We rent robot cells to machine shops and need a pneumatic two-finger parallel gripper for them. Units pass from customer to customer, get knocked about and have their fingers changed often.

1. 1,000 units a year, at a purchase price of about 450 euro each.
2. Each finger travels 6 mm, both together, in about 0.1 s.
3. At 6 bar, gripping from outside, each finger presses with 850 N at 32 mm from the finger mounting face. Rated payload is 9 kg, held by friction at a coefficient of 0.1.
4. Filtered air, 2 to 8 bar, from our 5/2 valves. Air drives both directions.
5. Customers fit fingers up to 125 mm long and grip from outside or inside. We want 10 million grips, also at 8 bar.
6. With the fingers open it fits within 155 x 70 x 70 mm, without fingers and hose fittings. Mass at most 1.5 kg.
7. Our robot plates need four M8 threads on 82 x 45 mm and two 6 H7 dowel holes 82 mm apart. Some cells screw through from the finger side with M6 on the same pattern. Others use two M8 cap screws from the side, 82 mm apart and 30 mm below the mounting face.
8. Air comes by G1/8 fittings on one long side, or without hoses through the mounting face: two M5 holes 56 mm apart, on a line 13.5 mm from centre.
9. Our finger blanks have a foot 16 mm wide, two M6 screws 24 mm apart, a 10 mm cross key and a 5 mm pin between them.
10. It must signal "open" and "closed" to our smooth 8 mm flush inductive switches (on within 1.2 mm, off beyond 2.2 mm). Customers set the switching points.
11. It works in chips and coolant mist. Our workshop must be able to renew the seals with ordinary keys.

**Design reasoning**

**What the fingers ask for**

Two fingers at 850 N hold 2 x 850 x 0.1 = 170 N by friction. A 9 kg part weighs 88 N, so the margin at rest is 1.9.

The long fingers set the structure. A force at 125 mm acts 136 mm from the middle of a guide that lies 11 mm behind the finger face. At 8 bar I expect about 820 N there gripping from outside and 920 N from inside, where the whole piston area pushes. So each jaw tilts its guide with up to 920 x 0.136 = 125 N m.

**One piston and a wedge, or a piston for each jaw**

A direct piston for each jaw needs about 1,017 N with guide friction and seal drag. At 6 bar that is 1,695 mm², or 46 mm diameter before the rod is counted. Laid over a guide 22 mm high, with 4 mm walls, it makes the gripper about 77 mm tall; the limit is 70. Placed behind the jaws, stroke, piston and end cap add about 24 mm at each end. The open length becomes 185 mm against 155.

So one central piston moves at right angles to the jaws and drives both through a wedge. A T-shaped wing on each slope runs in a slanted, undercut slot in its jaw. The wings push the jaws open and pull them shut, so the jaws stay in step without a pinion.

**Choosing the slope and the bore**

I take 15 mm of piston travel for 6 mm of jaw, a slope of 0.4 or 21.8 degrees. With a friction of 0.1 the wedge returns 0.4 / tan 27.5° = 77% of its ideal gain. Guide friction from 32 mm fingers brings that to an estimated 67%.

The rod side closes the jaws. A 50 mm bore with a 16 mm rod has 1,762 mm². At 6 bar, less 40 N of seal drag, the piston gives 1,017 N, and each finger 1,017 / 2 / 0.4 x 0.67 = 852 N. A 40 mm bore gives only about 500 N. A 63 mm bore leaves 3.5 mm walls in a 70 mm wide body.

A gentler 3:1 slope would give more force but needs 18 mm of travel. With 15 mm, 4.9 mm of the wing's height still bears in the jaw when closed; with 18 mm only 1.9 mm would. At 8 bar the wing presses its lips with about 1,475 N on 28.8 mm², or 51 MPa. The gentler slope would triple that.

Wedge and jaws are case-hardened 16MnCr5, ground on the running faces. Wedge head and rod are one piece.

**A guide that survives long fingers**

Ball rails would run easily, but they add bought parts to a 450 euro product and suffer from knocks and chips. I cut a T-slot, 31 x 14 mm, straight into the housing and let ground steel flanges slide in it, greased. Play is 0.06 mm after coating.

The housing holds about 0.22 litres of metal: 0.6 kg in aluminium, 1.7 kg in steel, which alone breaks the mass limit. It is 7075-T6, hard anodised 50 microns thick for wear.

The tilting moment lands on the slot's corners at the guide's mouths, so they have a 1 mm radius, and the jaw flanges are chamfered to clear it.

The side walls must hold these corners together. The guide's ends therefore narrow by only 15 degrees, which leaves 11 mm of wall at the mouths. At 30 degrees it would be 7.3 mm, and inside grips at 8 bar with 125 mm fingers would reach about 205 MPa, perhaps 3 million grips. The narrowest section is the 8.5 mm between the slot's corner and the long bevel below it. Bending stress falls with the square of the thickness, so 205 x (7.3 / 8.5)² = 151 MPa remain.

**When one finger touches first**

The wedge is then pushed sideways, by an estimated 1,500 N at 8 bar, still to be tested. A bronze bush guides the rod and an acetal ring guides the piston. Fully open, the bush's long land sees 1,500 x 33.5 / 10.5 = 4.8 kN, or 43 MPa on 16 x 6.95 mm. The piston's ring takes the difference, 3.3 kN, or 27 MPa on 50 x 2.4 mm.

The piston is hollow underneath and passes 4.2 mm over the bush, which saves that much height. It stops on the bush's flange and on the cover, so wedge and jaws never strike an end.

**Air through the walls**

Each G1/8 port leads through a 3.5 mm gallery to an upright 5 mm riser under its hose-free feed. The left one reaches the top of the piston by a channel under the cover and opens the jaws. The right one goes down to a plugged cross drilling at the bore's floor and closes them. At 150 mm/s the piston sweeps 0.29 litres a second, so air moves at 31 m/s in the galleries.

The bore's thinnest wall toward the outside is 5 mm: 0.8 x 25 / 5 = 4 MPa at 8 bar.

The cover is 5.9 mm thick and lies 0.15 mm below the mounting face, so the robot's plate bears on the housing. Four M5 screws clamp it on a full-face fibre gasket. A raised land, 0.1 mm high, concentrates the pressure round bore and feeds.

**One cam for two signals**

Each switch sits on a ledge in the housing, held by a slit sleeve, where the jaw cannot hit it. Below it a steel cam lies in a dovetail in the jaw. Its pad passes 0.95 mm under the switch and its low end 2.35 mm. Fitted with the pad outward on the left it reports "closed"; with the pad inward on the right, "open". Its M3 lock screw stands 3.3 mm outside the guide when the jaws are open, where a key reaches it.

**Making 1,000 a year**

A casting die has few parts to repay it at this volume, and pores would spoil galleries and coating. Housing, cover and jaws are milled; wedge, piston, bush and sleeves start on the lathe. The T-slot is broached to size, and the bore is honed to 50 H8 after anodising. One jaw and one cam each serve both sides.

Seals, guide ring, pins, plugs and screws are bought.

**Assembly and seal changes**

Bush, cover pins and rod seal go in first. The jaws, with their cams, slide in from the ends and wait 3.1 mm beyond open. The wedge enters from the jaw side and draws them in. Then follow piston, its screw, gasket, cover and the jaw-side plate.

For new seals, the workshop takes off cover and plate, undoes the piston screw and pushes the wedge out. That takes a Torx key and 5 and 2 mm hexagon keys. The gripper needs no wiring; the switches bring their own leads.

**Check against the brief**

1. Volume: suits bar stock. Price: not costed; quotes have to settle it before release. The plain guide, the shared jaw and cam, and the absence of casting tools serve it.
2. Travel: met, 6 mm. Time: 15 / 150 = 0.1 s, to be tested with the customer's valve.
3. Force: 852 N by calculation, with nothing in hand, so to be tested; if it falls short, the bore must grow. Payload: 9 kg is held at rest with a margin of 1.9, but in motion this isn't shown: the part slips when lifted at 170 / 9 - 9.8 = 9 m/s². We still need your robots' accelerations, emergency stops included. With 125 mm fingers, efficiency falls to about 48% and the margin to 1.4. At 610 N each, such fingers hold 6 kg at rest by friction, 122 / 59 = 2.1; for heavier parts they must also hold by their shape.
4. Air: at 2 bar the piston still gives 312 N; smooth running there is to be tested. Each finger then presses with 312 / 0.8 x 0.67 = 261 N, too little for 9 kg, so the payload has to be rated by pressure.
5. Life: not shown in the housing, in doubt in the jaws. I estimate about 170 MPa in the slot's corners for outside grips at 8 bar, against about 175 for 10 million grips. Those 3% are less than the estimate's own error, and a hard coat lowers fatigue strength. Inside grips at 8 bar with 125 mm fingers reach about 151 MPa. The weak spot is the jaws' 2 mm walls beside the wedge's slots, which may see 475 MPa when gripping near open at 8 bar. Fatigue has to be worked out for both parts, with notches and coat; where it falls short, the guide needs larger corner radii and the jaws thicker walls. All of this is to be tested, wear included.
6. Size: met, 137 x 60 x 63 mm, or 145 mm long with both cams set fully out. Mass: met, about 1.3 kg. Both are without the valve and the wipers, and have to be checked again with them; 10 mm of width, 7 mm of height and 0.2 kg are left.
7. Mounting: met for all three ways: M8 threads on 82 x 45 mm, whose 6.8 mm cores pass M6 screws, 6 mm dowel holes 82 mm apart, and 9 mm side holes 82 mm apart, 63 - 33 = 30 mm down.
8. Air connections: threads and places met, with both G1/8 on the front and the M5 holes 2 x 28 = 56 mm apart, 13.5 mm off centre. Without hoses, the robot's plate must carry O-rings that bridge the 0.15 mm gap to the cover, and the G1/8 ports need plugs.
9. Finger blanks: met; the guide's neck is 17 mm wide for the 16 mm foot, and the jaw has M6 threads 24 mm apart, a 10 mm slot and a 5 mm pin hole.
10. Signals: the gaps are right (0.95 mm against 1.2, 2.35 mm against 2.2) and the cams cover the whole stroke. The jaw's steel beside the groove leaves only 8.7 mm for an 8 mm switch, so switching is to be tested; if that steel holds a switch on, the groove must be wider.
11. Seal change: met. Chips and coolant: to be tested. A plate closes the middle, but the guide's ends have no wipers and coolant can wash out grease. Wipers must be added there before release.

One more weakness: when air fails, nothing keeps the grip, and a 9 kg part can fall on someone. A double piloted check valve right at the air connections must trap the air in either chamber; it needs a hand release, and a place where it serves both the hoses and the hose-free feeds, which has to be worked out. Its holding time and the 0.1 s stroke have to be tested with it.

The model that follows doesn't yet have the valve or the wipers. We can't release the gripper to you before both are done. Long fingers are your customers' own, and may carry no more than 6 kg unless they also hold the part by their shape.

design.py (build123d, millimetres) builds the pieces and their assembly, and ends with product, the parts list, where each made piece names the folder of its shop programs. Its other words: bodies: what moves as one, the first standing still; joins: how the copies of a body hold; joints: a tree, each at 0 in the pose drawn; flexible: thin and springy; stops: copies that meet at the end of a range; loops: pins that close a linkage; cables: drawn only; order: each copy with the way it comes from, and how far; show: about six seconds of the product at work; stands: false if it is held, hung or bolted down; mounted: what a wall, door or bench holds; along: threaded on before the wire is fixed; part_of: the larger machine; carries: the load of its use; yearly: how many are made in a year; spec: the ratings, loads, sizes and flows of such a product; aside: pushed off its place meanwhile; drives: what moves each axis; tools: tool points with their payload.

FILE: design.py

import math

from build123d import *


# Threads: (major diameter, pitch, tap drill)
M1_6, M3, M5, M6, M8 = (1.6, 0.35, 1.25), (3, 0.5, 2.5), (5, 0.8, 4.2), (6, 1, 5), (8, 1.25, 6.8)
G18 = (9.728, 0.907, 8.8)  # G1/8 to ISO 228
DRILL_POINT = 140
EDGE = 0.3  # broken edges and the mouths of holes
LEAD_IN, LEAD_ANGLE = 0.7, 30  # where a seal passes
LEAD_WIDTH = LEAD_IN * math.tan(math.radians(LEAD_ANGLE))
COAT = 0.05  # the housing's hard anodising; half grows outward, so a bore or slot closes by this much


def corners(x, y):
    return [(x, y), (-x, y), (-x, -y), (x, -y)]


def pair(x, y):
    return [(-x, y), (x, y)]


# Travel: the wedge turns 15 of the piston into 6 of each jaw
JAW_STROKE = 6
PISTON_STROKE = 15
SLOPE = JAW_STROKE / PISTON_STROKE
RAMP_ANGLE = math.degrees(math.atan(SLOPE))

# Housing; heights count from its jaw face
LENGTH, BLOCK_L, WIDTH, HEIGHT = 125, 100, 60, 63
SHOULDER_Z, STEP_X, STEP_Z = 30.5, 59, 28
END_BEVEL_ANGLE, LONG_BEVEL = 15, 11  # the end bevels leave 11 of side wall at the guide's mouths
RECESS_L, RECESS_DEPTH = 66.4, 6.5
RECESS_Z = HEIGHT - RECESS_DEPTH
SLOT_W, SLOT_NECK, SLOT_Z0, SLOT_Z1 = 31, 17, 8.5, 22.5
SLOT_R = 1  # the slot's corners bear the jaws' tilting moment at every grip
POCKET_L, POCKET_R, POCKET_Z = 42, 6.5, 25.5  # 0.5 over the wedge's head when closed

# Mounting face: 4 x M8 on 82 x 45 and two 6 H7 holes for ISO 8734 dowels
MOUNT_X, MOUNT_Y = 41, 22.5
MOUNT_HOLES, DOWEL_HOLES = corners(MOUNT_X, MOUNT_Y), pair(MOUNT_X, 0)
DOWEL_D = 6
MOUNT_TAP, DOWEL_DEPTH = 16, 10
REAM_STOCK, REAM_RUNOUT = 0.2, 1.5  # pilot under a reamed hole
MOUNT_CBORE_D, MOUNT_CBORE_DEPTH = 11, 43  # for ISO 4762 M6 from the jaw side

# Side mounting, for ISO 4762 M8
SIDE_HOLES, SIDE_CBORE_D = pair(MOUNT_X, 33), 16
SIDE_D, SIDE_CBORE_DEPTH = 9, 20
BRACKET_HOLES, BRACKET_TAP, BRACKET_DRILL = [(-5.8, 42.5), (-5.8, 50.5)], 5, 6.5  # M3 in the left wall

# Cylinder: honed to 50 H8 and Ra 0.4 after anodising; like the guide it is drawn without the coat
BORE_D, FLOOR_Z, ROD_D = 50, 32, 16
BARE_BORE_D = BORE_D + COAT

# Rod bush: with the piston's guide ring it takes the side load when one finger touches first
BUSH_D, BUSH_FLANGE_D, BUSH_L = 24, 28, 12.5
BUSH_PRESS, BUSH_CLOSING, BUSH_MOUTH = 0.07, 0.03, 0.5  # the press fit seals the rod side, and closes its bore to 16
BUSH_BORE, BUSH_SHANK_L, BUSH_TOP = ROD_D + BUSH_CLOSING, FLOOR_Z - POCKET_Z, POCKET_Z + BUSH_L
ROD_GROOVE_D, ROD_GROOVE_W, ROD_SEAL_Z = 19.1, 2.1, 8.3  # squeezes its ring 12%
ROD_SEAL = (15.6, 1.78)  # X-ring AS568-016, bore and cord

# Air: port A (left) opens the jaws, port B (right) closes them
PORT_X, PORT_Z = 30.5, 48
PORT_TAP, PORT_DRILL = 8, 10.5
FEED_X, FEED_Y = 28, 13.5  # M5 hose-free feeds
FEEDS = pair(FEED_X, FEED_Y)
CHANNEL_ANGLE, CHANNEL_L = math.degrees(math.atan2(FEED_Y, -FEED_X)), math.hypot(FEED_X, FEED_Y)
CHANNEL_W, CHANNEL_DEPTH = 5, 1.8  # from feed A into the bore, above the seal's track
SCALLOP_AT, SCALLOP_DEPTH = 22, 8  # a cone that leads the seal past the channel's mouth
CROSS_X, PLUG_Z = 26.5, 33.5  # plugged drilling to the rod side
CROSS_Z = PLUG_Z - 0.3  # it lies low in the plug's core, under the seal's track
AIR_D, GALLERY_X, GALLERY_DEPTH = 3.5, 28.5, 45
RISER_D, RISER_OVERRUN = 5, 2  # wide enough for a deburring tool to reach the lowest crossing
RISER_DEPTHS = [RECESS_Z - z + RISER_OVERRUN for z in (PORT_Z, CROSS_Z)]
WINDOW_D, WINDOW_H, WINDOW_X = 25, 2.5, 16.5  # opens the cross drilling into the bore
PLUG_L, PLUG_SUNK = 5, 0.3  # set screws, fitted with thread sealant
PLUG_TAP, PLUG_DRILL = 7, 9.5
FEED_PLUG_SUNK = 0.8
FEED_PLUG_L, FEED_TAP = 4, 5.4  # each tightens in its thread's run-out of 1.5 pitches, inside the cover (1 N m)

# Clamps for two smooth, flush 8 mm inductive switches of 1.5 range (IEC 60947-5-2: on within 1.2, off beyond 2.2).
# Each is pushed down on a ledge, which holds it 0.95 over the cam's pad and 3.85 over its pocket.
SENSOR_X, SLEEVE_D, SLEEVE_BORE, SLEEVE_SLIT, SLIT_ANGLE = 56, 10.5, 8.05, 1, 45
SLEEVE_Z, SLEEVE_L, SLEEVE_PLAY, SENSOR_HOLE_D = 23.3, 7.5, 0.1, 7
CLAMP_Z, CLAMP_HOLE_D = 26.5, 5.3
CLAMP_HOLE_DEPTH, CLAMP_SCREW_L = 14, 8

# Name plate
LABEL_L, LABEL_W, LABEL_T, LABEL_Z, LABEL_GAP, LABEL_RECESS = 43.5, 11, 0.5, 20, 0.25, 0.6

# Cylinder cover: its ISO 14581 screws (4.8 N m) clamp a full-face gasket; it stays just under the mounting face
GASKET_T = 0.5
GASKET_CLAMPED, GASKET_FEED_D = 0.9 * GASKET_T, 4  # fibre jointing gives a tenth
COVER_L, COVER_T, COVER_Z = 66, 5.9, RECESS_Z + GASKET_CLAMPED
COVER_SCREWS = corners(21.5, 24)
SPOT_D, SPOT_DEPTH = 10.5, 0.9
COVER_HOLE_D, COVER_CSK_D, COVER_TAP, COVER_DRILL = 5.5, 9.8, 11.5, 14
COVER_POCKET_D, COVER_POCKET_DEPTH, COVER_STOP_D, COVER_STOP_DEPTH = 52, 1, 23, 3.5
# A narrow land round bore and feeds stands proud of the cover's underside, and keeps the gasket tight between the screws
LAND_D, LAND_PAD_D, LAND_R, LAND_H = 54.5, 8, 2.5, 0.1  # its height is held to 0.03
COVER_PINS = pair(FEED_X, 20.5)  # ISO 2338 pins: gasket and cover go on one way only
PIN_D, PIN_L, PIN_DEPTH, PIN_PRESS, PIN_HOLE_D, PIN_HOLE_DEPTH = 3, 8, 5, 0.02, 3.1, 3.2
GASKET_HOLES = [(COVER_POCKET_D, [(0, 0)]), (COVER_HOLE_D, COVER_SCREWS), (GASKET_FEED_D, FEEDS), (PIN_HOLE_D, COVER_PINS)]
TORX_HEAD_D, TORX_RIM, TORX_OUTER, TORX_INNER, TORX_FLUTE_R = 9.3, 0.55, 4.5, 3.2, 0.85
COVER_SCREW_L, TORX_DEPTH = 16, 1.5
COVER_SCREW_Z = COVER_Z + COVER_T - SPOT_DEPTH - (COVER_CSK_D - TORX_HEAD_D) / 2 + TORX_RIM

# Piston, hollow over the rod bush, on which it stops; heights count from its underside
PISTON_Z, PISTON_D, SKIRT_H, PISTON_BOSS_D, HOLLOW_D = 33.8, 49.5, 8.2, 22, 29
PISTON_H, HOLLOW_DEPTH = COVER_Z + COVER_STOP_DEPTH - PISTON_STROKE - PISTON_Z, BUSH_TOP - PISTON_Z
PISTON_GROOVE_D, PISTON_GROOVE_W, PISTON_SEAL_Z = 45.4, 2.9, 2.45  # squeezes its ring 12%
PISTON_SEAL = (45.1, 2.62)  # X-ring AS568-132 as stretched, midway between groove and bore
BAND_GROOVE_D, BAND_GROOVE_W, BAND_Z = 46.9, 2.5, 5.95  # for the split guide ring
BAND_W, BAND_PLAY, BAND_SPLIT = 2.4, 0.06, 2
PISTON_GROOVES = [(PISTON_GROOVE_D, PISTON_GROOVE_W, PISTON_SEAL_Z), (BAND_GROOVE_D, BAND_GROOVE_W, BAND_Z)]
PISTON_SEAT, PISTON_HOLE_D = 3.5, 12.2  # the rod's pilot, and the wall round the screw's O-ring
ROD_END_Z = BUSH_TOP + PISTON_SEAT
SCREW_SEAL, SCREW_SEAL_Z = (10.5, 1), 0.4  # O-ring, squeezed 15% between rod, piston and screw head
PISTON_SCREW_L, PISTON_HEAD_D, PISTON_HEAD_RIM, PISTON_HEAD_SUNK = 16, 16, 0.4, 0.2  # DIN 7991 M8, 12 N m
PISTON_CSK_D = PISTON_HEAD_D + 2 * (PISTON_HEAD_RIM + PISTON_HEAD_SUNK)
PISTON_CSK_DEPTH = (PISTON_CSK_D - PISTON_HOLE_D) / 2

# Base jaw; x counts from its inner end, heights as in the housing
JAW_L = 62
JAW_X = LENGTH / 2 + JAW_STROKE - JAW_L
GUIDE_PLAY = 0.06 + COAT  # the jaws are matched to the coated slot
NECK_GAP, JAW_CHAMFER = 0.2, SLOT_R  # the flanges' edges clear the slot's round corners
JAW_W, JAW_NECK = SLOT_W - GUIDE_PLAY, SLOT_NECK - 2 * NECK_GAP
FLANGE_Z, JAW_Z1 = SLOT_Z0 + GUIDE_PLAY / 2, SLOT_Z1 - GUIDE_PLAY / 2
ROOT_R, LIP_CHAMFER = 0.5, 0.4  # the flanges' roots, and the guide's edge that clears them
JAW_Z0 = 2.3  # the inner end runs just over the plate
JAW_LEAD, SKID_H, SKID_R, SKID_Y = 0.6, 0.5, 1.5, 9.85  # lead-ins, so that no edge scrapes the guide
GREASE_POCKETS, GREASE_L, GREASE_W, GREASE_DEPTH = [(JAW_L / 2, -12), (JAW_L / 2, 12)], 16, 3, 0.4

# Finger face, sunk in the guide's neck for a finger's foot of 16 wide: 2 x M6 at 24, a 10 mm tenon slot and a 5 H8 hole
FINGER_L, FINGER_Z, FINGER_PITCH, FINGER_TAP, FINGER_DRILL = 40, 4.5, 24, 9, 11.5
TENON_W, TENON_DEPTH, FINGER_PIN_D, FINGER_PIN_DEPTH = 10, 3, 5, 6
FINGER_X = JAW_L - FINGER_L / 2
FINGER_HOLES = [(FINGER_X + x, y) for x, y in pair(FINGER_PITCH / 2, 0)]

# Wedge hook and its slanted T-slot in the jaw
HOOK_X, LIP_T, WING_T, WING_PLAY, GABLE_GAP = 2.5, 4, 5, 0.08, 0.5
WING_SLOT_W, HOOK_R, THROAT_W, WEB_R = 12.6, 0.8, 5.6, 0.5
WEDGE_L, WEDGE_H, WEB_W, WEDGE_Z = 35.5, 7.5, 4.5, 2.5  # 0.5 over the plate when open
WEDGE_W = WING_SLOT_W - 2 * HOOK_R
WING_LEAD, MOUTH_LEAD, MOUTH_DEPTH = 1, 0.5, 1  # 45 degree lead-ins on the wings' ends and the slots' mouths
ROD_PLAY, ROD_TAP, ROD_DRILL, ROD_MOUTH = 0.04, 14.5, 18, 1
RELIEF_D, RELIEF_W = 15, 1  # run-out for the grinding wheel
ROD_TOP = ROD_END_Z - WEDGE_Z
WEDGE_HOOK_X = JAW_X + HOOK_X + SLOPE * WEDGE_Z
JAW_PARKED = SLOPE * (WEDGE_Z + WEDGE_H - JAW_Z0)  # beyond open, where the slots' mouths meet the wings

# Switch cam: pad outward (left) reports "closed", pad inward (right) "open".
# Set from 2 inside the jaw's end to 4 outside, its pad's edge passes the switch anywhere in the stroke.
DOVETAIL_W, DOVETAIL_DEPTH, DOVETAIL_ANGLE = 13.5, 4.2, 60
DOVETAIL_L, DOVETAIL_R = 28.5, 6  # its end stops the cam before it leaves its screw
DOVETAIL_Z = JAW_Z1 - DOVETAIL_DEPTH
DOVETAIL_LEAN = 1 / math.tan(math.radians(DOVETAIL_ANGLE))
CAM_H, CAM_LOW = 4.1, 2.7
CAM_L, CAM_PAD, CAM_PLAY, CAM_FOOT = 21, 10.5, 0.2, 0.5
CAM_POCKET, CAM_POCKET_R, CAM_FLOOR = 7, 2.5, 1.2
PAD_EDGE_X = CAM_PAD - CAM_L / 2
PULLER_Z, PULLER_TAP, PULLER_DRILL = CAM_LOW / 2, 2, 2.6
CAM_SCREW_X, CAM_SCREW_Z, CAM_SCREW_MOUTH = JAW_L - 2.7, JAW_Z1 - 2.6, 0.25
CAM_SCREW_L = 6  # 0.3 N m

# Jaw-side plate, sunk flush, and its DIN 7991 M3 screws
PLATE_L, PLATE_W, PLATE_T, PLATE_R, PLATE_RECESS_L = 35, 38, 2, 1, 35.4
PLATE_SCREWS, PLATE_HOLE_D = corners(12, 13), 3.6
PLATE_SCREW_L, PLATE_HEAD_D, PLATE_HEAD_RIM = 6, 6, 0.2
PLATE_TAP, PLATE_DRILL = 4.75, 5.5  # blind, so that the guide's running faces stay whole
PLATE_CSK_D = PLATE_HEAD_D + 2 * PLATE_HEAD_RIM
TIP_CHAMFER = 0.12  # of a screw's diameter


def point_length(d):
    return d / 2 / math.tan(math.radians(DRILL_POINT / 2))


def half_width(x):
    """Half the housing's width at x on a bevelled guide end."""
    return WIDTH / 2 - (x - BLOCK_L / 2) * math.tan(math.radians(END_BEVEL_ANGLE))


def ramp(hook_x, offset, z):
    """(x, z) on the slope that lies offset outward of the hook face, which starts at hook_x."""
    return hook_x + offset / math.cos(math.radians(RAMP_ANGLE)) + SLOPE * z, z


def ramp_band(hook_x, inner, outer, top):
    """The strip between two slopes, from z = 0 to top."""
    return [ramp(hook_x, inner, 0), ramp(hook_x, outer, 0), ramp(hook_x, outer, top), ramp(hook_x, inner, top)]


MOUTH_X = ramp(HOOK_X, WING_T / 2, JAW_Z0)[0]
MOUTH_L = WING_T / math.cos(math.radians(RAMP_ANGLE)) + 2 * MOUTH_LEAD
MOUTH_W, MOUTH_R = WING_SLOT_W + 2 * MOUTH_LEAD, HOOK_R + MOUTH_LEAD
GUIDE_END = [(BLOCK_L / 2, -WIDTH / 2), (LENGTH / 2, -half_width(LENGTH / 2)),
             (LENGTH / 2, half_width(LENGTH / 2)), (BLOCK_L / 2, WIDTH / 2)]
HOUSING_PLAN = GUIDE_END + [(-x, -y) for x, y in GUIDE_END]


class SteppedHole(BasePartObject):
    """A hole of (diameter, depth) steps, with a 90 degree chamfer at its mouth and a drill's point or a flat floor."""

    def __init__(self, *steps, mouth=EDGE, pointed=True):
        radius = steps[0][0] / 2
        outline, top = [(0, 0)] + ([(radius + mouth, 0)] if mouth else []), mouth
        for d, depth in steps:
            outline += [(d / 2, -top), (d / 2, -depth)]
            top = depth
        outline.append((0, -top - (point_length(steps[-1][0]) if pointed else 0)))
        with BuildPart(mode=Mode.PRIVATE) as hole:
            with BuildSketch(Plane.XZ):
                Polygon(*reversed(outline), align=None)
            revolve(axis=Axis.Z)
        super().__init__(hole.part, mode=Mode.SUBTRACT)


def make_housing():
    front, top, recess = Plane.XZ.offset(WIDTH / 2), Plane.XY.offset(HEIGHT), Plane.XY.offset(RECESS_Z)
    jaw_face = Plane((0, 0, 0), x_dir=(1, 0, 0), z_dir=(0, 0, -1))
    with BuildPart() as housing:
        # Guide with bevelled, stepped ends
        with BuildSketch():
            Polygon(*HOUSING_PLAN, align=None)
        extrude(amount=STEP_Z)
        chamfer([e for e in housing.edges().group_by(Axis.Z)[-1] if abs(e.center().X) > STEP_X], EDGE)
        with BuildSketch(Plane.XY.offset(STEP_Z)):
            Polygon(*HOUSING_PLAN, align=None)
            Rectangle(2 * STEP_X, WIDTH, mode=Mode.INTERSECT)
        extrude(amount=SHOULDER_Z - STEP_Z)
        chamfer(housing.edges().group_by(Axis.Z)[-1].filter_by(Axis.Y), EDGE)
        # Cylinder block with the cover's recess between two lands
        with BuildSketch(Plane.XY.offset(SHOULDER_Z)):
            Rectangle(BLOCK_L, WIDTH)
        extrude(amount=HEIGHT - SHOULDER_Z)
        with BuildSketch(recess):
            Rectangle(RECESS_L, WIDTH)
        extrude(amount=RECESS_DEPTH, mode=Mode.SUBTRACT)
        chamfer(housing.edges().group_by(Axis.Z)[-1], EDGE)
        # Long bevels, T-slot, the wedge's pocket and the plate's recess
        with BuildSketch(Plane.YZ) as section:
            Rectangle(SLOT_NECK, SLOT_Z0, align=(Align.CENTER, Align.MIN))
            with Locations((0, SLOT_Z0)):
                RectangleRounded(SLOT_W, SLOT_Z1 - SLOT_Z0, SLOT_R, align=(Align.CENTER, Align.MIN))
            chamfer(section.vertices().group_by(Axis.Y)[1].sort_by(Axis.X)[1:3], LIP_CHAMFER)
            Polygon((WIDTH / 2 - LONG_BEVEL, 0), (WIDTH / 2, 0), (WIDTH / 2, LONG_BEVEL), align=None)
            mirror(about=Plane.YZ)
        extrude(amount=LENGTH / 2, both=True, mode=Mode.SUBTRACT)
        with BuildSketch(Plane.XY.offset(SLOT_Z1)):
            RectangleRounded(POCKET_L, SLOT_NECK, POCKET_R)
        extrude(amount=POCKET_Z - SLOT_Z1, mode=Mode.SUBTRACT)
        with BuildSketch():
            Rectangle(PLATE_RECESS_L, WIDTH)
        extrude(amount=PLATE_T, mode=Mode.SUBTRACT)
        # Cylinder bore and the rod bush's seat
        with BuildSketch(Plane.XZ):
            Polygon((0, SLOT_Z1), (BUSH_D / 2, SLOT_Z1), (BUSH_D / 2, FLOOR_Z - BUSH_MOUTH), (BUSH_D / 2 + BUSH_MOUTH, FLOOR_Z),
                    (BARE_BORE_D / 2, FLOOR_Z), (BARE_BORE_D / 2, RECESS_Z - LEAD_IN), (BARE_BORE_D / 2 + LEAD_WIDTH, RECESS_Z),
                    (0, RECESS_Z), align=None)
        revolve(axis=Axis.Z, mode=Mode.SUBTRACT)
        # Air: ports and galleries, risers, the cross drilling with its window, and the channel over the piston
        with Locations(front):
            with Locations(*pair(PORT_X, PORT_Z)):
                SteppedHole((G18[0], PORT_TAP), (G18[2], PORT_DRILL), pointed=False)
            with Locations(*pair(GALLERY_X, PORT_Z), (CROSS_X, CROSS_Z)):
                SteppedHole((AIR_D, GALLERY_DEPTH), mouth=0)
            with Locations((CROSS_X, PLUG_Z)):
                SteppedHole((M5[0], PLUG_TAP), (M5[2], PLUG_DRILL))
        for (x, y), depth in zip(FEEDS, RISER_DEPTHS):
            with Locations((x, y, RECESS_Z)):
                SteppedHole((RISER_D, depth), mouth=0)
        with BuildSketch(Plane.XY.offset(FLOOR_Z)), Locations((WINDOW_X, 0)):
            Circle(WINDOW_D / 2)
        extrude(amount=WINDOW_H, mode=Mode.SUBTRACT)
        with BuildSketch(recess), PolarLocations(CHANNEL_L / 2, 1, CHANNEL_ANGLE):
            SlotCenterToCenter(CHANNEL_L, CHANNEL_W)
        extrude(amount=-CHANNEL_DEPTH, mode=Mode.SUBTRACT)
        with Locations(recess), PolarLocations(SCALLOP_AT, 1, CHANNEL_ANGLE):
            Cone(0, SCALLOP_DEPTH * LEAD_WIDTH / LEAD_IN, SCALLOP_DEPTH, align=(Align.CENTER, Align.CENTER, Align.MAX), mode=Mode.SUBTRACT)
        # Mounting from the base, from the jaw side and from the front
        with Locations(top):
            with Locations(*MOUNT_HOLES):
                SteppedHole((M8[0], MOUNT_TAP), (M8[2], HEIGHT - MOUNT_CBORE_DEPTH))
            with Locations(*DOWEL_HOLES):
                SteppedHole((DOWEL_D, DOWEL_DEPTH), (DOWEL_D - REAM_STOCK, DOWEL_DEPTH + REAM_RUNOUT))
        with Locations(jaw_face), Locations(*MOUNT_HOLES):
            Hole(MOUNT_CBORE_D / 2, MOUNT_CBORE_DEPTH)
        with Locations(front), Locations(*SIDE_HOLES):
            SteppedHole((SIDE_CBORE_D, SIDE_CBORE_DEPTH), (SIDE_D, WIDTH))
        chamfer(housing.faces().sort_by(Axis.Y)[-1].edges().filter_by(GeomType.CIRCLE), EDGE)
        # The cover's pin holes, and threads for cover, plate and sensor bracket
        with Locations(recess), Locations(*COVER_PINS):
            SteppedHole((PIN_D - PIN_PRESS, PIN_DEPTH), (PIN_D - REAM_STOCK, PIN_DEPTH + REAM_RUNOUT))
        with Locations(recess), Locations(*COVER_SCREWS):
            SteppedHole((M5[0], COVER_TAP), (M5[2], COVER_DRILL))
        with Locations(jaw_face.offset(-PLATE_T)), Locations(*PLATE_SCREWS):
            SteppedHole((M3[0], PLATE_TAP), (M3[2], PLATE_DRILL), pointed=False)
        with Locations(*[Plane((-BLOCK_L / 2, y, z), z_dir=(-1, 0, 0)) for y, z in BRACKET_HOLES]):
            SteppedHole((M3[0], BRACKET_TAP), (M3[2], BRACKET_DRILL))
        # Sensor seats with their ledges, and the clamp screws' holes
        with Locations(Plane.XY.offset(SHOULDER_Z)), Locations(*pair(SENSOR_X, 0)):
            CounterBoreHole(SENSOR_HOLE_D / 2, SLEEVE_D / 2, SHOULDER_Z - SLEEVE_Z, SHOULDER_Z - SLOT_Z1)
        with Locations(front), Locations(*pair(SENSOR_X, CLAMP_Z)):
            CounterBoreHole(M5[0] / 2, CLAMP_HOLE_D / 2, CLAMP_HOLE_DEPTH, WIDTH / 2)
        # Name plate's recess
        with BuildSketch(front), Locations((0, LABEL_Z)):
            SlotOverall(LABEL_L + 2 * LABEL_GAP, LABEL_W + 2 * LABEL_GAP)
        extrude(amount=-LABEL_RECESS, mode=Mode.SUBTRACT)
    return housing.part


def make_cylinder_cover():
    with BuildPart() as cover:
        with BuildSketch():
            Rectangle(COVER_L, WIDTH)
        extrude(amount=COVER_T)
        chamfer(cover.edges().group_by(Axis.Z)[-1], EDGE)
        # Relief that leaves the sealing land
        with BuildSketch() as relief:
            Rectangle(COVER_L, WIDTH)
            Circle(LAND_D / 2, mode=Mode.SUBTRACT)
            with Locations(*FEEDS):
                Circle(LAND_PAD_D / 2, mode=Mode.SUBTRACT)
            fillet([v for v in relief.vertices() if v.Y > 1 and math.isclose(math.hypot(v.X, v.Y), LAND_D / 2)], LAND_R)
        extrude(amount=LAND_H, mode=Mode.SUBTRACT)
        # Pocket over the piston, the stop for its boss, and the pins' holes
        with Locations(Plane((0, 0, 0), x_dir=(-1, 0, 0), z_dir=(0, 0, -1))):
            CounterBoreHole(COVER_STOP_D / 2, COVER_POCKET_D / 2, COVER_POCKET_DEPTH, COVER_STOP_DEPTH)
            with Locations(*COVER_PINS):
                SteppedHole((PIN_HOLE_D, PIN_HOLE_DEPTH))
        with Locations(Plane.XY.offset(COVER_T)):
            with Locations(*FEEDS):
                SteppedHole((M5[0], FEED_TAP), (M5[2], COVER_T), mouth=0)
            with Locations(*COVER_SCREWS):
                Hole(SPOT_D / 2, SPOT_DEPTH)
        with Locations(Plane.XY.offset(COVER_T - SPOT_DEPTH)), Locations(*COVER_SCREWS):
            CounterSinkHole(COVER_HOLE_D / 2, COVER_CSK_D / 2, counter_sink_angle=90)
    return cover.part


def make_cover_gasket():
    """Seals the cylinder and both air transfers between housing and cover; its blue edge shows in the seam."""
    with BuildPart() as gasket:
        with BuildSketch():
            Rectangle(COVER_L, WIDTH)
            for d, places in GASKET_HOLES:
                with Locations(*places):
                    Circle(d / 2, mode=Mode.SUBTRACT)
        extrude(amount=GASKET_T)
    return gasket.part


def make_rod_bush():
    bore, shank_r, flange = BUSH_BORE / 2, (BUSH_D + BUSH_PRESS) / 2, BUSH_FLANGE_D / 2
    with BuildPart() as bush:
        with BuildSketch(Plane.XZ) as section:
            Polygon((bore, 0), (shank_r, 0), (shank_r, BUSH_SHANK_L), (flange, BUSH_SHANK_L), (flange, BUSH_L), (bore, BUSH_L), align=None)
            levels = section.vertices().group_by(Axis.Y)
            chamfer(levels[0] + levels[-1], EDGE)
            with Locations((0, ROD_SEAL_Z)):
                Rectangle(ROD_GROOVE_D, ROD_GROOVE_W, mode=Mode.SUBTRACT)
        revolve(axis=Axis.Z)
    return bush.part


def make_piston():
    seat = HOLLOW_DEPTH + PISTON_SEAT
    with BuildPart() as piston:
        with BuildSketch(Plane.XZ) as section:
            Polygon((0, 0), (PISTON_D / 2, 0), (PISTON_D / 2, SKIRT_H), (PISTON_BOSS_D / 2, SKIRT_H),
                    (PISTON_BOSS_D / 2, PISTON_H - EDGE), (PISTON_BOSS_D / 2 - EDGE, PISTON_H), (0, PISTON_H), align=None)
            chamfer(section.vertices().group_by(Axis.X)[-1], EDGE)
            # Grooves for seal and guide ring
            for d, width, z in PISTON_GROOVES:
                with Locations((d / 2, z)):
                    Rectangle(PISTON_D, width, align=(Align.MIN, Align.CENTER), mode=Mode.SUBTRACT)
            # Hollow, the rod's seat and the screw's countersink
            Polygon((0, 0), (HOLLOW_D / 2, 0), (HOLLOW_D / 2, HOLLOW_DEPTH), (ROD_D / 2 + EDGE, HOLLOW_DEPTH),
                    (ROD_D / 2, HOLLOW_DEPTH + EDGE), (ROD_D / 2, seat), (PISTON_HOLE_D / 2, seat),
                    (PISTON_HOLE_D / 2, PISTON_H - PISTON_CSK_DEPTH), (PISTON_CSK_D / 2, PISTON_H), (0, PISTON_H),
                    align=None, mode=Mode.SUBTRACT)
        revolve(axis=Axis.Z)
    return piston.part


def make_wedge_hook():
    with BuildPart() as wedge:
        # Roof-shaped head: its slopes push the jaws open, and its cropped tips lead them in
        with BuildSketch(Plane.XZ):
            slope = [ramp(WEDGE_HOOK_X, WING_T - WING_PLAY / 2, z) for z in (0, WEDGE_H)]
            Polygon(*slope, *[(-x, z) for x, z in reversed(slope)], align=None)
            Rectangle(WEDGE_L, 2 * WEDGE_H, mode=Mode.INTERSECT)
        extrude(amount=WEDGE_W / 2, both=True)
        # Four grooves, flared where the jaws' lips enter, leave the wings, which pull the jaws shut
        x, z = ramp(WEDGE_HOOK_X, WING_PLAY / 2, WEDGE_H - WING_LEAD)
        groove = ramp_band(WEDGE_HOOK_X, -LIP_T - GABLE_GAP, WING_PLAY / 2, WEDGE_H)
        with BuildSketch(Plane.XZ.offset(WEB_W / 2), Plane.XZ.offset(-WEDGE_W / 2)):
            Polygon(*groove[:2], (x, z), (x + WING_LEAD, WEDGE_H), groove[-1], align=None)
            mirror(about=Plane.YZ)
        extrude(amount=(WEDGE_W - WEB_W) / 2, mode=Mode.SUBTRACT)
        roots = wedge.edges().filter_by(Axis.X, reverse=True)
        fillet([e for e in roots.filter_by(Plane.XZ) if math.isclose(abs(e.center().Y), WEB_W / 2)], WEB_R)
        # Piston rod
        radius = (ROD_D - ROD_PLAY) / 2
        with BuildSketch(Plane.XZ):
            Polygon((0, WEDGE_H), (RELIEF_D / 2, WEDGE_H), (RELIEF_D / 2, WEDGE_H + RELIEF_W), (radius, WEDGE_H + RELIEF_W),
                    (radius, ROD_TOP - LEAD_IN), (radius - LEAD_WIDTH, ROD_TOP), (0, ROD_TOP), align=None)
        revolve(axis=Axis.Z)
        with Locations((0, 0, ROD_TOP)):
            SteppedHole((M8[0], ROD_TAP), (M8[2], ROD_DRILL), mouth=ROD_MOUTH)
    return wedge.part


def make_base_jaw():
    finger_face = Plane((0, 0, FINGER_Z), x_dir=(1, 0, 0), z_dir=(0, 0, -1))
    with BuildPart() as jaw:
        # T-section
        with BuildSketch(Plane.YZ) as section:
            with Locations((0, FLANGE_Z)):
                Rectangle(JAW_W, JAW_Z1 - FLANGE_Z, align=(Align.CENTER, Align.MIN))
            chamfer(section.vertices(), JAW_CHAMFER)
            with Locations((0, JAW_Z0)):
                Rectangle(JAW_NECK, FLANGE_Z - JAW_Z0, align=(Align.CENTER, Align.MIN))
            fillet(section.vertices().group_by(Axis.Y)[1].sort_by(Axis.X)[1:3], ROOT_R)
        extrude(amount=JAW_L)
        # Broken edges at the outer end
        with BuildSketch(), Locations((JAW_L, JAW_W / 2), (JAW_L, -JAW_W / 2)):
            RegularPolygon(EDGE, 4)
        extrude(amount=JAW_Z1, mode=Mode.SUBTRACT)
        with BuildSketch(Plane.XZ), Locations((JAW_L, JAW_Z1)):
            RegularPolygon(EDGE, 4)
        extrude(amount=JAW_W / 2, both=True, mode=Mode.SUBTRACT)
        # Slanted inner end, finger face and tenon slot
        with BuildSketch(Plane.XZ):
            Polygon(*ramp_band(HOOK_X, -JAW_L, -LIP_T, JAW_Z1), align=None)
            with Locations((FINGER_X, 0)):
                Rectangle(FINGER_L, 2 * FINGER_Z)
                Rectangle(TENON_W, 2 * (FINGER_Z + TENON_DEPTH))
        extrude(amount=JAW_W / 2, both=True, mode=Mode.SUBTRACT)
        # Undercut slot for the wedge's wing, with round roots and a chamfered mouth
        lip = Plane((ramp(HOOK_X, -LIP_T, 0)[0], 0, 0), x_dir=(1, 0, -SLOPE), z_dir=(SLOPE, 0, 1))
        with BuildSketch(lip), Locations((LIP_T + WING_T / 2, 0)):
            RectangleRounded(WING_T, WING_SLOT_W, HOOK_R)
            Rectangle(LIP_T + WING_T, THROAT_W, align=(Align.MAX, Align.CENTER))
        extrude(amount=JAW_L, mode=Mode.SUBTRACT)
        with BuildSketch(Plane.XY.offset(JAW_Z0)), Locations((MOUTH_X, 0)):
            RectangleRounded(MOUTH_L, MOUTH_W, MOUTH_R)
        extrude(amount=MOUTH_DEPTH, taper=45, mode=Mode.SUBTRACT)
        # Lead-ins for the guide: chamfers at sides and back, and a skid under each flange
        with BuildSketch(lip), Locations((0, JAW_W / 2), (0, -JAW_W / 2)):
            RegularPolygon(JAW_LEAD, 4)
        extrude(amount=JAW_L, mode=Mode.SUBTRACT)
        with BuildSketch(Plane.XZ), Locations(Location(ramp(HOOK_X, -LIP_T, JAW_Z1), -RAMP_ANGLE)):
            RegularPolygon(JAW_LEAD, 4)
        extrude(amount=JAW_W / 2, both=True, mode=Mode.SUBTRACT)
        inner_end = Plane((ramp(HOOK_X, -LIP_T, FLANGE_Z)[0], 0, FLANGE_Z), x_dir=(SLOPE, 0, 1), z_dir=(-1, 0, SLOPE))
        with BuildSketch(inner_end), Locations((SKID_H - SKID_R, JAW_W / 2), (SKID_H - SKID_R, -JAW_W / 2)):
            SlotCenterToCenter(JAW_W - 2 * SKID_Y, 2 * SKID_R, rotation=90)
        extrude(amount=-SKID_R, mode=Mode.SUBTRACT)
        # Grease pockets in both running faces of each flange
        with BuildSketch(Plane.XY.offset(FLANGE_Z), Plane.XY.offset(JAW_Z1 - GREASE_DEPTH)), Locations(*GREASE_POCKETS):
            SlotCenterToCenter(GREASE_L, GREASE_W)
        extrude(amount=GREASE_DEPTH, mode=Mode.SUBTRACT)
        # Finger screws and locating hole
        with Locations(finger_face), Locations(*FINGER_HOLES):
            SteppedHole((M6[0], FINGER_TAP), (M6[2], FINGER_DRILL))
        with Locations(finger_face.offset(-TENON_DEPTH)), Locations((FINGER_X, 0)):
            SteppedHole((FINGER_PIN_D, FINGER_PIN_DEPTH), (FINGER_PIN_D - REAM_STOCK, FINGER_PIN_DEPTH + REAM_RUNOUT))
        # Dovetail for the switch cam, tapped from both sides so that one jaw serves left and right
        with BuildSketch(Plane.XY.offset(DOVETAIL_Z)), Locations((JAW_L, 0)):
            RectangleRounded(2 * DOVETAIL_L, DOVETAIL_W, DOVETAIL_R)
        extrude(amount=DOVETAIL_DEPTH, taper=90 - DOVETAIL_ANGLE, mode=Mode.SUBTRACT)
        with Locations(*[Plane((CAM_SCREW_X, side * JAW_W / 2, CAM_SCREW_Z), z_dir=(0, side, 0)) for side in (-1, 1)]):
            SteppedHole((M3[0], JAW_W / 2), mouth=CAM_SCREW_MOUTH)
    return jaw.part


def cam_flank(z):
    """Half the dovetail's width at z above its floor."""
    return DOVETAIL_W / 2 - DOVETAIL_LEAN * z


CAM_LAND_Y = CAM_PLAY - cam_flank(CAM_LOW)


def make_switch_cam():
    with BuildPart() as cam:
        # The screw's whole point bears on the upright land in front, and wedges the rear flank into the dovetail
        with BuildSketch(Plane.YZ):
            Polygon((cam_flank(CAM_FOOT), 0), (cam_flank(CAM_FOOT), CAM_FOOT), (cam_flank(CAM_H), CAM_H),
                    (CAM_PLAY - cam_flank(CAM_H), CAM_H), (CAM_LAND_Y, CAM_LOW), (CAM_LAND_Y, 0), align=None)
        extrude(amount=CAM_L / 2, both=True)
        # Beside the pad, a step and a pocket take the steel out of the switch's range
        with BuildSketch(Plane.XY.offset(CAM_LOW)), Locations((PAD_EDGE_X, 0)):
            Rectangle(CAM_L, DOVETAIL_W, align=(Align.MIN, Align.CENTER))
        with BuildSketch(Plane.XY.offset(CAM_FLOOR)), Locations((PAD_EDGE_X + CAM_POCKET / 2, 0)):
            RectangleRounded(CAM_POCKET, CAM_POCKET, CAM_POCKET_R)
        extrude(amount=CAM_H, mode=Mode.SUBTRACT)
        # A thread in each end, for a setting screw to pull it by
        with Locations(*[Plane((side * CAM_L / 2, 0, PULLER_Z), z_dir=(side, 0, 0)) for side in (-1, 1)]):
            SteppedHole((M1_6[0], PULLER_TAP), (M1_6[2], PULLER_DRILL), mouth=0)
    return cam.part


def make_sensor_sleeve():
    with BuildPart() as sleeve:
        with BuildSketch():
            Circle((SLEEVE_D - SLEEVE_PLAY) / 2)
        extrude(amount=SLEEVE_L)
        chamfer(sleeve.edges().sort_by(Axis.Z)[0], EDGE)
        with Locations((0, 0, SLEEVE_L)):
            SteppedHole((SLEEVE_BORE, SLEEVE_L))
        with BuildSketch():
            Rectangle(SLEEVE_D, SLEEVE_SLIT, align=(Align.MIN, Align.CENTER))
        extrude(amount=SLEEVE_L, mode=Mode.SUBTRACT)
    return sleeve.part


def make_jaw_plate():
    with BuildPart() as plate:
        with BuildSketch():
            RectangleRounded(PLATE_L, PLATE_W, PLATE_R)
        extrude(amount=PLATE_T)
        with Locations(Plane.XY.offset(PLATE_T)), Locations(*PLATE_SCREWS):
            CounterSinkHole(PLATE_HOLE_D / 2, PLATE_CSK_D / 2, counter_sink_angle=90)
    return plate.part


def make_name_plate():
    with BuildPart() as plate:
        with BuildSketch():
            SlotOverall(LABEL_L, LABEL_W)
        extrude(amount=LABEL_T)
    return plate.part


def shank(d, length):
    """A screw's half section, from the axis at its tip to the full diameter."""
    tip = TIP_CHAMFER * d
    return [(0, -length), (d / 2 - tip, -length), (d / 2, tip - length)]


def sunk_head(d, head_d, rim):
    """A countersunk head's half section, from the shank to the axis."""
    return [(d / 2, -rim - (head_d - d) / 2), (head_d / 2, -rim), (head_d / 2, 0), (0, 0)]


def male_thread(size, length, start):
    return [{"male": True, "d": size[0], "pitch": size[1], "from": [0, 0, start], "to": [0, 0, -length]}]


def make_cover_screw():
    d = M5[0]
    with BuildPart() as screw:
        with BuildSketch(Plane.XZ):
            Polygon(*shank(d, COVER_SCREW_L), *sunk_head(d, TORX_HEAD_D, TORX_RIM), align=None)
        revolve(axis=Axis.Z)
        with BuildSketch():  # T25 socket
            Circle(TORX_OUTER / 2)
            with PolarLocations(TORX_INNER / 2 + TORX_FLUTE_R, 6):
                Circle(TORX_FLUTE_R, mode=Mode.SUBTRACT)
        extrude(amount=-TORX_DEPTH, mode=Mode.SUBTRACT)
    return screw.part


def make_sunk_screw(d, length, head_d, rim, key):
    """DIN 7991."""
    with BuildPart() as screw:
        with BuildSketch(Plane.XZ):
            Polygon(*shank(d, length), *sunk_head(d, head_d, rim), align=None)
        revolve(axis=Axis.Z)
        with BuildSketch():
            RegularPolygon(key / 2, 6, major_radius=False)
        extrude(amount=-0.43 * d, mode=Mode.SUBTRACT)
    return screw.part


def make_set_screw(d, length):
    """ISO 4026, flat point."""
    key, socket = d / 2, 0.4 * d
    with BuildPart() as screw:
        with BuildSketch(Plane.XZ):
            Polygon(*shank(d, length), (d / 2, 0), (0, 0), align=None)
        revolve(axis=Axis.Z)
        chamfer(screw.edges().sort_by(Axis.Z)[-1], EDGE)
        with BuildSketch():
            RegularPolygon(key / 2, 6, major_radius=False)
        extrude(amount=-socket, mode=Mode.SUBTRACT)
    return screw.part


def make_x_ring(bore, cord):
    """A four-lipped seal, not yet squeezed."""
    lip_r, hollow_r, hollow_at = 0.2 * cord, 0.3 * cord, 0.7 * cord
    with BuildPart() as ring:
        with BuildSketch(Plane.XZ), Locations(((bore + cord) / 2, 0)):
            RectangleRounded(cord, cord, lip_r)
            with PolarLocations(hollow_at, 4):
                Circle(hollow_r, mode=Mode.SUBTRACT)
        revolve(axis=Axis.Z)
    return ring.part


def make_o_ring(bore, cord):
    with BuildPart() as ring:
        Torus((bore + cord) / 2, cord / 2)
    return ring.part


def make_guide_ring():
    with BuildPart() as ring:
        with BuildSketch():
            Circle((BORE_D - BAND_PLAY) / 2)
            Circle(BAND_GROOVE_D / 2, mode=Mode.SUBTRACT)
            Rectangle(BAND_SPLIT, BORE_D, align=(Align.CENTER, Align.MAX), mode=Mode.SUBTRACT)
        extrude(amount=BAND_W / 2, both=True)
    return ring.part


def make_cover_pin():
    with BuildPart() as pin:
        with BuildSketch():
            Circle(PIN_D / 2)
        extrude(amount=PIN_L)
        chamfer(pin.edges().filter_by(GeomType.CIRCLE), EDGE)
    return pin.part

CAM_X = JAW_X + JAW_L - CAM_L / 2
FACING_FRONT, FACING_DOWN, TURNED = (90, 0, 0), (180, 0, 0), (0, 0, 180)

if __name__ == "__main__":
    base_jaw, switch_cam, sensor_sleeve = make_base_jaw(), make_switch_cam(), make_sensor_sleeve()
    cover_screw, cover_pin = make_cover_screw(), make_cover_pin()
    plate_screw = make_sunk_screw(M3[0], PLATE_SCREW_L, PLATE_HEAD_D, PLATE_HEAD_RIM, key=2)
    piston_screw = make_sunk_screw(M8[0], PISTON_SCREW_L, PISTON_HEAD_D, PISTON_HEAD_RIM, key=5)
    side_plug, feed_plug = make_set_screw(M5[0], PLUG_L), make_set_screw(M5[0], FEED_PLUG_L)
    sleeve_screw, cam_screw = make_set_screw(M5[0], CLAMP_SCREW_L), make_set_screw(M3[0], CAM_SCREW_L)
    assembly = Compound(children=[
        Location((0, 0, 0)) * make_housing(),  # Housing-1
        Location((0, 0, COVER_Z)) * make_cylinder_cover(),  # Cylinder cover-1
        Location((0, 0, RECESS_Z)) * make_cover_gasket(),  # Cover gasket-1
        *[Location((x, y, RECESS_Z - PIN_DEPTH)) * cover_pin for x, y in COVER_PINS],  # Cover pin
        *[Location((x, y, COVER_SCREW_Z)) * cover_screw for x, y in COVER_SCREWS],  # Cover screw
        *[Location((x, y, COVER_Z + COVER_T - FEED_PLUG_SUNK)) * feed_plug for x, y in FEEDS],  # Feed plug
        Location((CROSS_X, PLUG_SUNK - WIDTH / 2, PLUG_Z), FACING_FRONT) * side_plug,  # Side plug-1
        Location((0, 0, POCKET_Z)) * make_rod_bush(),  # Rod bush-1
        Location((0, 0, POCKET_Z + ROD_SEAL_Z)) * make_x_ring(*ROD_SEAL),  # Rod seal-1
        Location((0, 0, PISTON_Z)) * make_piston(),  # Piston-1
        Location((0, 0, PISTON_Z + PISTON_SEAL_Z)) * make_x_ring(*PISTON_SEAL),  # Piston seal-1
        Location((0, 0, PISTON_Z + BAND_Z)) * make_guide_ring(),  # Guide ring-1
        Location((0, 0, ROD_END_Z + SCREW_SEAL_Z)) * make_o_ring(*SCREW_SEAL),  # Screw seal-1
        Location((0, 0, PISTON_Z + PISTON_H - PISTON_HEAD_SUNK)) * piston_screw,  # Piston screw-1
        Location((0, 0, WEDGE_Z)) * make_wedge_hook(),  # Wedge hook-1
        Location((JAW_X, 0, 0)) * base_jaw,  # Base jaw-1
        Location((-JAW_X, 0, 0), TURNED) * base_jaw,  # Base jaw-2
        *[Location((side * CAM_X, 0, DOVETAIL_Z)) * switch_cam for side in (1, -1)],  # Switch cam
        *[Location((side * (JAW_X + CAM_SCREW_X), CAM_LAND_Y - CAM_SCREW_L, CAM_SCREW_Z), FACING_FRONT) * cam_screw for side in (1, -1)],  # Cam screw
        Location((SENSOR_X, 0, SLEEVE_Z), (0, 0, 180 - SLIT_ANGLE)) * sensor_sleeve,  # Sensor sleeve-1
        Location((-SENSOR_X, 0, SLEEVE_Z), (0, 0, SLIT_ANGLE)) * sensor_sleeve,  # Sensor sleeve-2
        *[Location((side * SENSOR_X, (SLEEVE_PLAY - SLEEVE_D) / 2 - CLAMP_SCREW_L, CLAMP_Z), FACING_FRONT) * sleeve_screw for side in (1, -1)],  # Sleeve screw
        Location((0, 0, PLATE_T), FACING_DOWN) * make_jaw_plate(),  # Jaw plate-1
        *[Location((x, y, 0), FACING_DOWN) * plate_screw for x, y in PLATE_SCREWS],  # Plate screw
        Location((0, LABEL_RECESS - WIDTH / 2, LABEL_Z), FACING_FRONT) * make_name_plate(),  # Name plate-1
    ])

# Ratings: the rod side of the piston closes the jaws. With a friction of 0.1 in wedge and guide,
# 67% of the wedge's gain reaches fingers of 32, and 48% the longest fingers.
BAR, BAR_MOST, SEAL_DRAG, PAYLOAD_KG = 6, 8, 40, 9
EFFICIENCY, LONG_FINGER, LONG_EFFICIENCY = 0.67, 125, 0.48
CLOSING_AREA = math.pi / 4 * (BORE_D ** 2 - ROD_D ** 2)
PISTON_FORCE, PISTON_PEAK = (round(CLOSING_AREA * bar / 10) - SEAL_DRAG for bar in (BAR, BAR_MOST))
JAW_FORCE = round(PISTON_FORCE / 2 / SLOPE * EFFICIENCY)
LONG_FINGER_FORCE = round(PISTON_PEAK / 2 / SLOPE * LONG_EFFICIENCY)
WING_X, WING_Z = ramp(JAW_X + HOOK_X, WING_T / 2, WEDGE_Z + WEDGE_H / 2)
UP, DOWN, FRONT, RIGHT, LEFT = [0, 0, 1], [0, 0, -1], [0, -1, 0], [1, 0, 0], [-1, 0, 0]

product = {
    "name": "Pneumatic parallel gripper 125/2",
    "yearly": 1000,
    "pieces": {
        "Housing": {"folder": "housing", "material": "aluminium 7075-T6", "finish": "#827a62 hard anodised aluminium"},
        "Cylinder cover": {"folder": "cylinder_cover", "material": "aluminium 7075-T6", "finish": "#25262a anodised aluminium"},
        "Cover gasket": {"folder": "cover_gasket", "material": "card", "finish": "#34488c card"},
        "Rod bush": {"folder": "rod_bush", "material": "phosphor bronze", "finish": "bronze"},
        "Piston": {"folder": "piston", "material": "aluminium 6061-T6", "finish": "anodised aluminium"},
        "Wedge hook": {"folder": "wedge_hook", "material": "case-hardening steel 16MnCr5", "finish": "steel"},
        "Base jaw": {"folder": "base_jaw", "material": "case-hardening steel 16MnCr5", "finish": "steel"},
        "Switch cam": {"folder": "switch_cam", "material": "free-cutting steel 11SMnPb30", "finish": "blackened steel"},
        "Sensor sleeve": {"folder": "sensor_sleeve", "material": "free-cutting steel 11SMnPb30", "finish": "blackened steel"},
        "Jaw plate": {"folder": "jaw_plate", "material": "steel DC01", "finish": "blackened steel"},
        "Name plate": {"folder": "name_plate", "material": "aluminium 5052-H32", "finish": "#24408e anodised aluminium"},
        "Cover screw": {"bought": "Torx countersunk screw ISO 14581 M5x16 8.8", "material": "steel", "finish": "zinc steel",
                        "threads": male_thread(M5, COVER_SCREW_L, -TORX_RIM - (TORX_HEAD_D - M5[0]) / 2)},
        "Piston screw": {"bought": "countersunk socket screw DIN 7991 M8x16 8.8", "material": "steel", "finish": "blackened steel",
                         "threads": male_thread(M8, PISTON_SCREW_L, -PISTON_HEAD_RIM - (PISTON_HEAD_D - M8[0]) / 2)},
        "Plate screw": {"bought": "countersunk socket screw DIN 7991 M3x6 8.8", "material": "steel", "finish": "zinc steel",
                        "threads": male_thread(M3, PLATE_SCREW_L, -PLATE_HEAD_RIM - (PLATE_HEAD_D - M3[0]) / 2)},
        "Cover pin": {"bought": "ISO2338 3x8", "finish": "steel"},
        "Feed plug": {"bought": "ISO4026 M5x4", "finish": "steel"},
        "Side plug": {"bought": "ISO4026 M5x5", "finish": "zinc steel"},
        "Sleeve screw": {"bought": "ISO4026 M5x8", "finish": "blackened steel"},
        "Cam screw": {"bought": "ISO4026 M3x6", "finish": "blackened steel"},
        "Piston seal": {"bought": "X-ring 44.12x2.62 NBR 70", "material": "rubber NBR", "finish": "black rubber"},
        "Rod seal": {"bought": "X-ring 15.6x1.78 NBR 70", "material": "rubber NBR", "finish": "black rubber"},
        "Screw seal": {"bought": "ORING 10.5x1", "material": "rubber NBR", "finish": "black rubber"},
        "Guide ring": {"bought": "split piston guide ring 50x46.9x2.5", "material": "acetal (POM)", "finish": "white plastic", "flexible": True},
    },
    "bodies": {
        "housing": ["Housing-1"],
        "piston": ["Piston-1", "Piston seal-1", "Guide ring-1", "Screw seal-1", "Piston screw-1", "Wedge hook-1"],
        "right jaw": ["Base jaw-1", "Switch cam-1", "Cam screw-1"],
        "left jaw": ["Base jaw-2", "Switch cam-2", "Cam screw-2"],
    },
    # All screws have threadlocker and the three plugs thread sealant; they are listed by their threads alone
    "joins": [["Name plate-1", "Housing-1", "glue"], ["Rod bush-1", "Housing-1", "press"],
              ["Cover pin-1", "Housing-1", "press"], ["Cover pin-2", "Housing-1", "press"]],
    "joints": [
        {"name": "piston", "type": "slide", "on": "housing", "moves": "piston", "at": (0, 0, POCKET_Z + BUSH_L / 2), "axis": UP, "range": [0, PISTON_STROKE]},
        {"name": "right jaw", "type": "slide", "on": "housing", "moves": "right jaw",
         "at": (JAW_X + JAW_L / 2, 0, (SLOT_Z0 + SLOT_Z1) / 2), "axis": LEFT, "range": [0, JAW_STROKE]},
        {"name": "left jaw", "type": "slide", "on": "housing", "moves": "left jaw",
         "at": (-JAW_X - JAW_L / 2, 0, (SLOT_Z0 + SLOT_Z1) / 2), "axis": RIGHT, "range": [0, JAW_STROKE]},
    ],
    "loops": [
        {"between": ["right jaw", "piston"], "type": "slot", "at": (WING_X, 0, WING_Z), "axis": [0, 1, 0], "along": [SLOPE, 0, 1]},
        {"between": ["left jaw", "piston"], "type": "slot", "at": (-WING_X, 0, WING_Z), "axis": [0, 1, 0], "along": [-SLOPE, 0, 1]},
    ],
    "stops": [
        {"joint": "piston", "at": 0, "between": ["Piston-1", "Rod bush-1"]},
        {"joint": "piston", "at": PISTON_STROKE, "between": ["Piston-1", "Cylinder cover-1"]},
    ],
    # The cylinder is the bore in the housing; with the air vented, nothing keeps the grip
    "drives": [{"joint": "piston", "by": ["Housing-1", "Piston-1"], "rated": PISTON_FORCE,
                "peak": PISTON_PEAK, "speed": 150, "brake": False}],
    # The workpiece hangs between the user's two fingers; half of it is put on each finger face
    "tools": [{"on": f"Base jaw-{n}", "at": (side * (JAW_X + FINGER_X), 0, FINGER_Z), "payload_kg": PAYLOAD_KG / 2}
              for n, side in ((1, 1), (2, -1))],
    # Supply: air at 6 bar (2 to 8) from an outside 5/2 valve, to ports A and B or to the two feeds.
    # It has no electric part: the optional 24 V switches bring their own leads.
    "cables": [],
    # Bore, bush, seals, ramps and the jaws' pockets get an NLGI 2 pneumatic grease as they go in
    "order": [
        {"put": ["Housing-1"]},
        {"put": ["Rod bush-1"], "from": UP, "travel": 45},
        {"put": ["Cover pin-1", "Cover pin-2"], "from": UP, "travel": 15},
        {"put": ["Rod seal-1"], "from": UP, "travel": 40},  # it is folded into its groove
        {"group": "right jaw", "steps": [{"put": ["Base jaw-1"]},
                                         {"put": ["Switch cam-1"], "from": RIGHT, "travel": 25},
                                         {"put": ["Cam screw-1"], "from": FRONT, "travel": 15}]},
        {"put": ["@right jaw"], "from": RIGHT, "travel": 65},
        {"group": "left jaw", "steps": [{"put": ["Base jaw-2"]},
                                        {"put": ["Switch cam-2"], "from": LEFT, "travel": 25},
                                        {"put": ["Cam screw-2"], "from": FRONT, "travel": 15}]},
        {"put": ["@left jaw"], "from": LEFT, "travel": 65},
        # The loose jaws are parked with their slots' mouths over the wings; the lead-ins take up 1 either way.
        # The wedge goes straight in, centred by its rod in the bush, and its wings draw both jaws into place.
        {"put": ["Wedge hook-1"], "from": DOWN, "travel": 45,
         "aside": {f"{piece}-{n}": [side * JAW_PARKED, 0, 0] for n, side in ((1, 1), (2, -1)) for piece in ("Base jaw", "Switch cam", "Cam screw")}},
        # Seal and guide ring are each stretched over the land beside their groove
        {"group": "piston", "steps": [{"put": ["Piston-1"]}, {"put": ["Piston seal-1"], "from": DOWN, "travel": 10},
                                      {"put": ["Guide ring-1"], "from": UP, "travel": 10}]},
        {"put": ["@piston"], "from": UP, "travel": 40},
        {"put": ["Screw seal-1"], "from": UP, "travel": 35},
        {"put": ["Piston screw-1"], "from": UP, "travel": 50},
        {"put": ["Cover gasket-1"], "from": UP, "travel": 15},
        {"put": ["Cylinder cover-1"], "from": UP, "travel": 15},
        {"put": [f"Cover screw-{n}" for n in (1, 2, 3, 4)], "from": UP, "travel": 25},
        {"put": ["Feed plug-1", "Feed plug-2"], "from": UP, "travel": 10},
        {"put": ["Sensor sleeve-1", "Sensor sleeve-2"], "from": UP, "travel": 45},
        {"put": ["Sleeve screw-1", "Sleeve screw-2", "Side plug-1"], "from": FRONT, "travel": 30},
        {"put": ["Name plate-1"], "from": FRONT, "travel": 10},
        {"put": ["Jaw plate-1"], "from": DOWN, "travel": 10},
        {"put": [f"Plate screw-{n}" for n in (1, 2, 3, 4)], "from": DOWN, "travel": 15},
    ],
    "show": [
        {"move": {"piston": PISTON_STROKE}, "seconds": 1.5},
        {"move": {"piston": PISTON_STROKE}, "seconds": 0.8},
        {"move": {"piston": 0}, "seconds": 1.5},
        {"move": {"piston": PISTON_STROKE}, "seconds": 0.6},
        {"move": {"piston": PISTON_STROKE}, "seconds": 0.8},
        {"move": {"piston": 0}, "seconds": 0.6},
    ],
    "carries": [{"on": ["Base jaw-1", "Base jaw-2"], "newtons": round(PAYLOAD_KG * 9.81)}],
    "stands": False,
    "mounted": ["Housing-1"],
    "part_of": "handling robot",
    "spec": {
        "size": [LENGTH + 2 * JAW_STROKE, WIDTH, HEIGHT],
        "grams": 1300,
        "mates": [["Housing-1", "G1/8"], ["Housing-1", "M8"], ["Base jaw-1", "M6"], ["Base jaw-2", "M6"]],
        # Each jaw takes half of the piston's force
        "work": [{"drive": "piston", "by": "fluid", "out": jaw, "travel": JAW_STROKE, "newtons": JAW_FORCE, "rated": PISTON_FORCE / 2}
                 for jaw in ("right jaw", "left jaw")],
        "loads": [{"in": "Housing-1", "bar": BAR_MOST},
                  {"on": "Base jaw-1", "newtons": LONG_FINGER_FORCE, "way": RIGHT, "at": (JAW_X + FINGER_X, 0, FINGER_Z - LONG_FINGER)},
                  {"on": "Base jaw-2", "newtons": LONG_FINGER_FORCE, "way": LEFT, "at": (-JAW_X - FINGER_X, 0, FINGER_Z - LONG_FINGER)}],
        # Port A to the room over the piston, port B to the room under it
        "flows": [{"of": "air", "bar": BAR, "in": (-PORT_X, 2 - WIDTH / 2, PORT_Z), "out": (-ROD_D, 0, COVER_Z), "bore": 1.5},
                  {"of": "air", "bar": BAR, "in": (PORT_X, 2 - WIDTH / 2, PORT_Z), "out": (ROD_D, 0, (FLOOR_Z + PISTON_Z) / 2), "bore": 1.5}],
    },
}
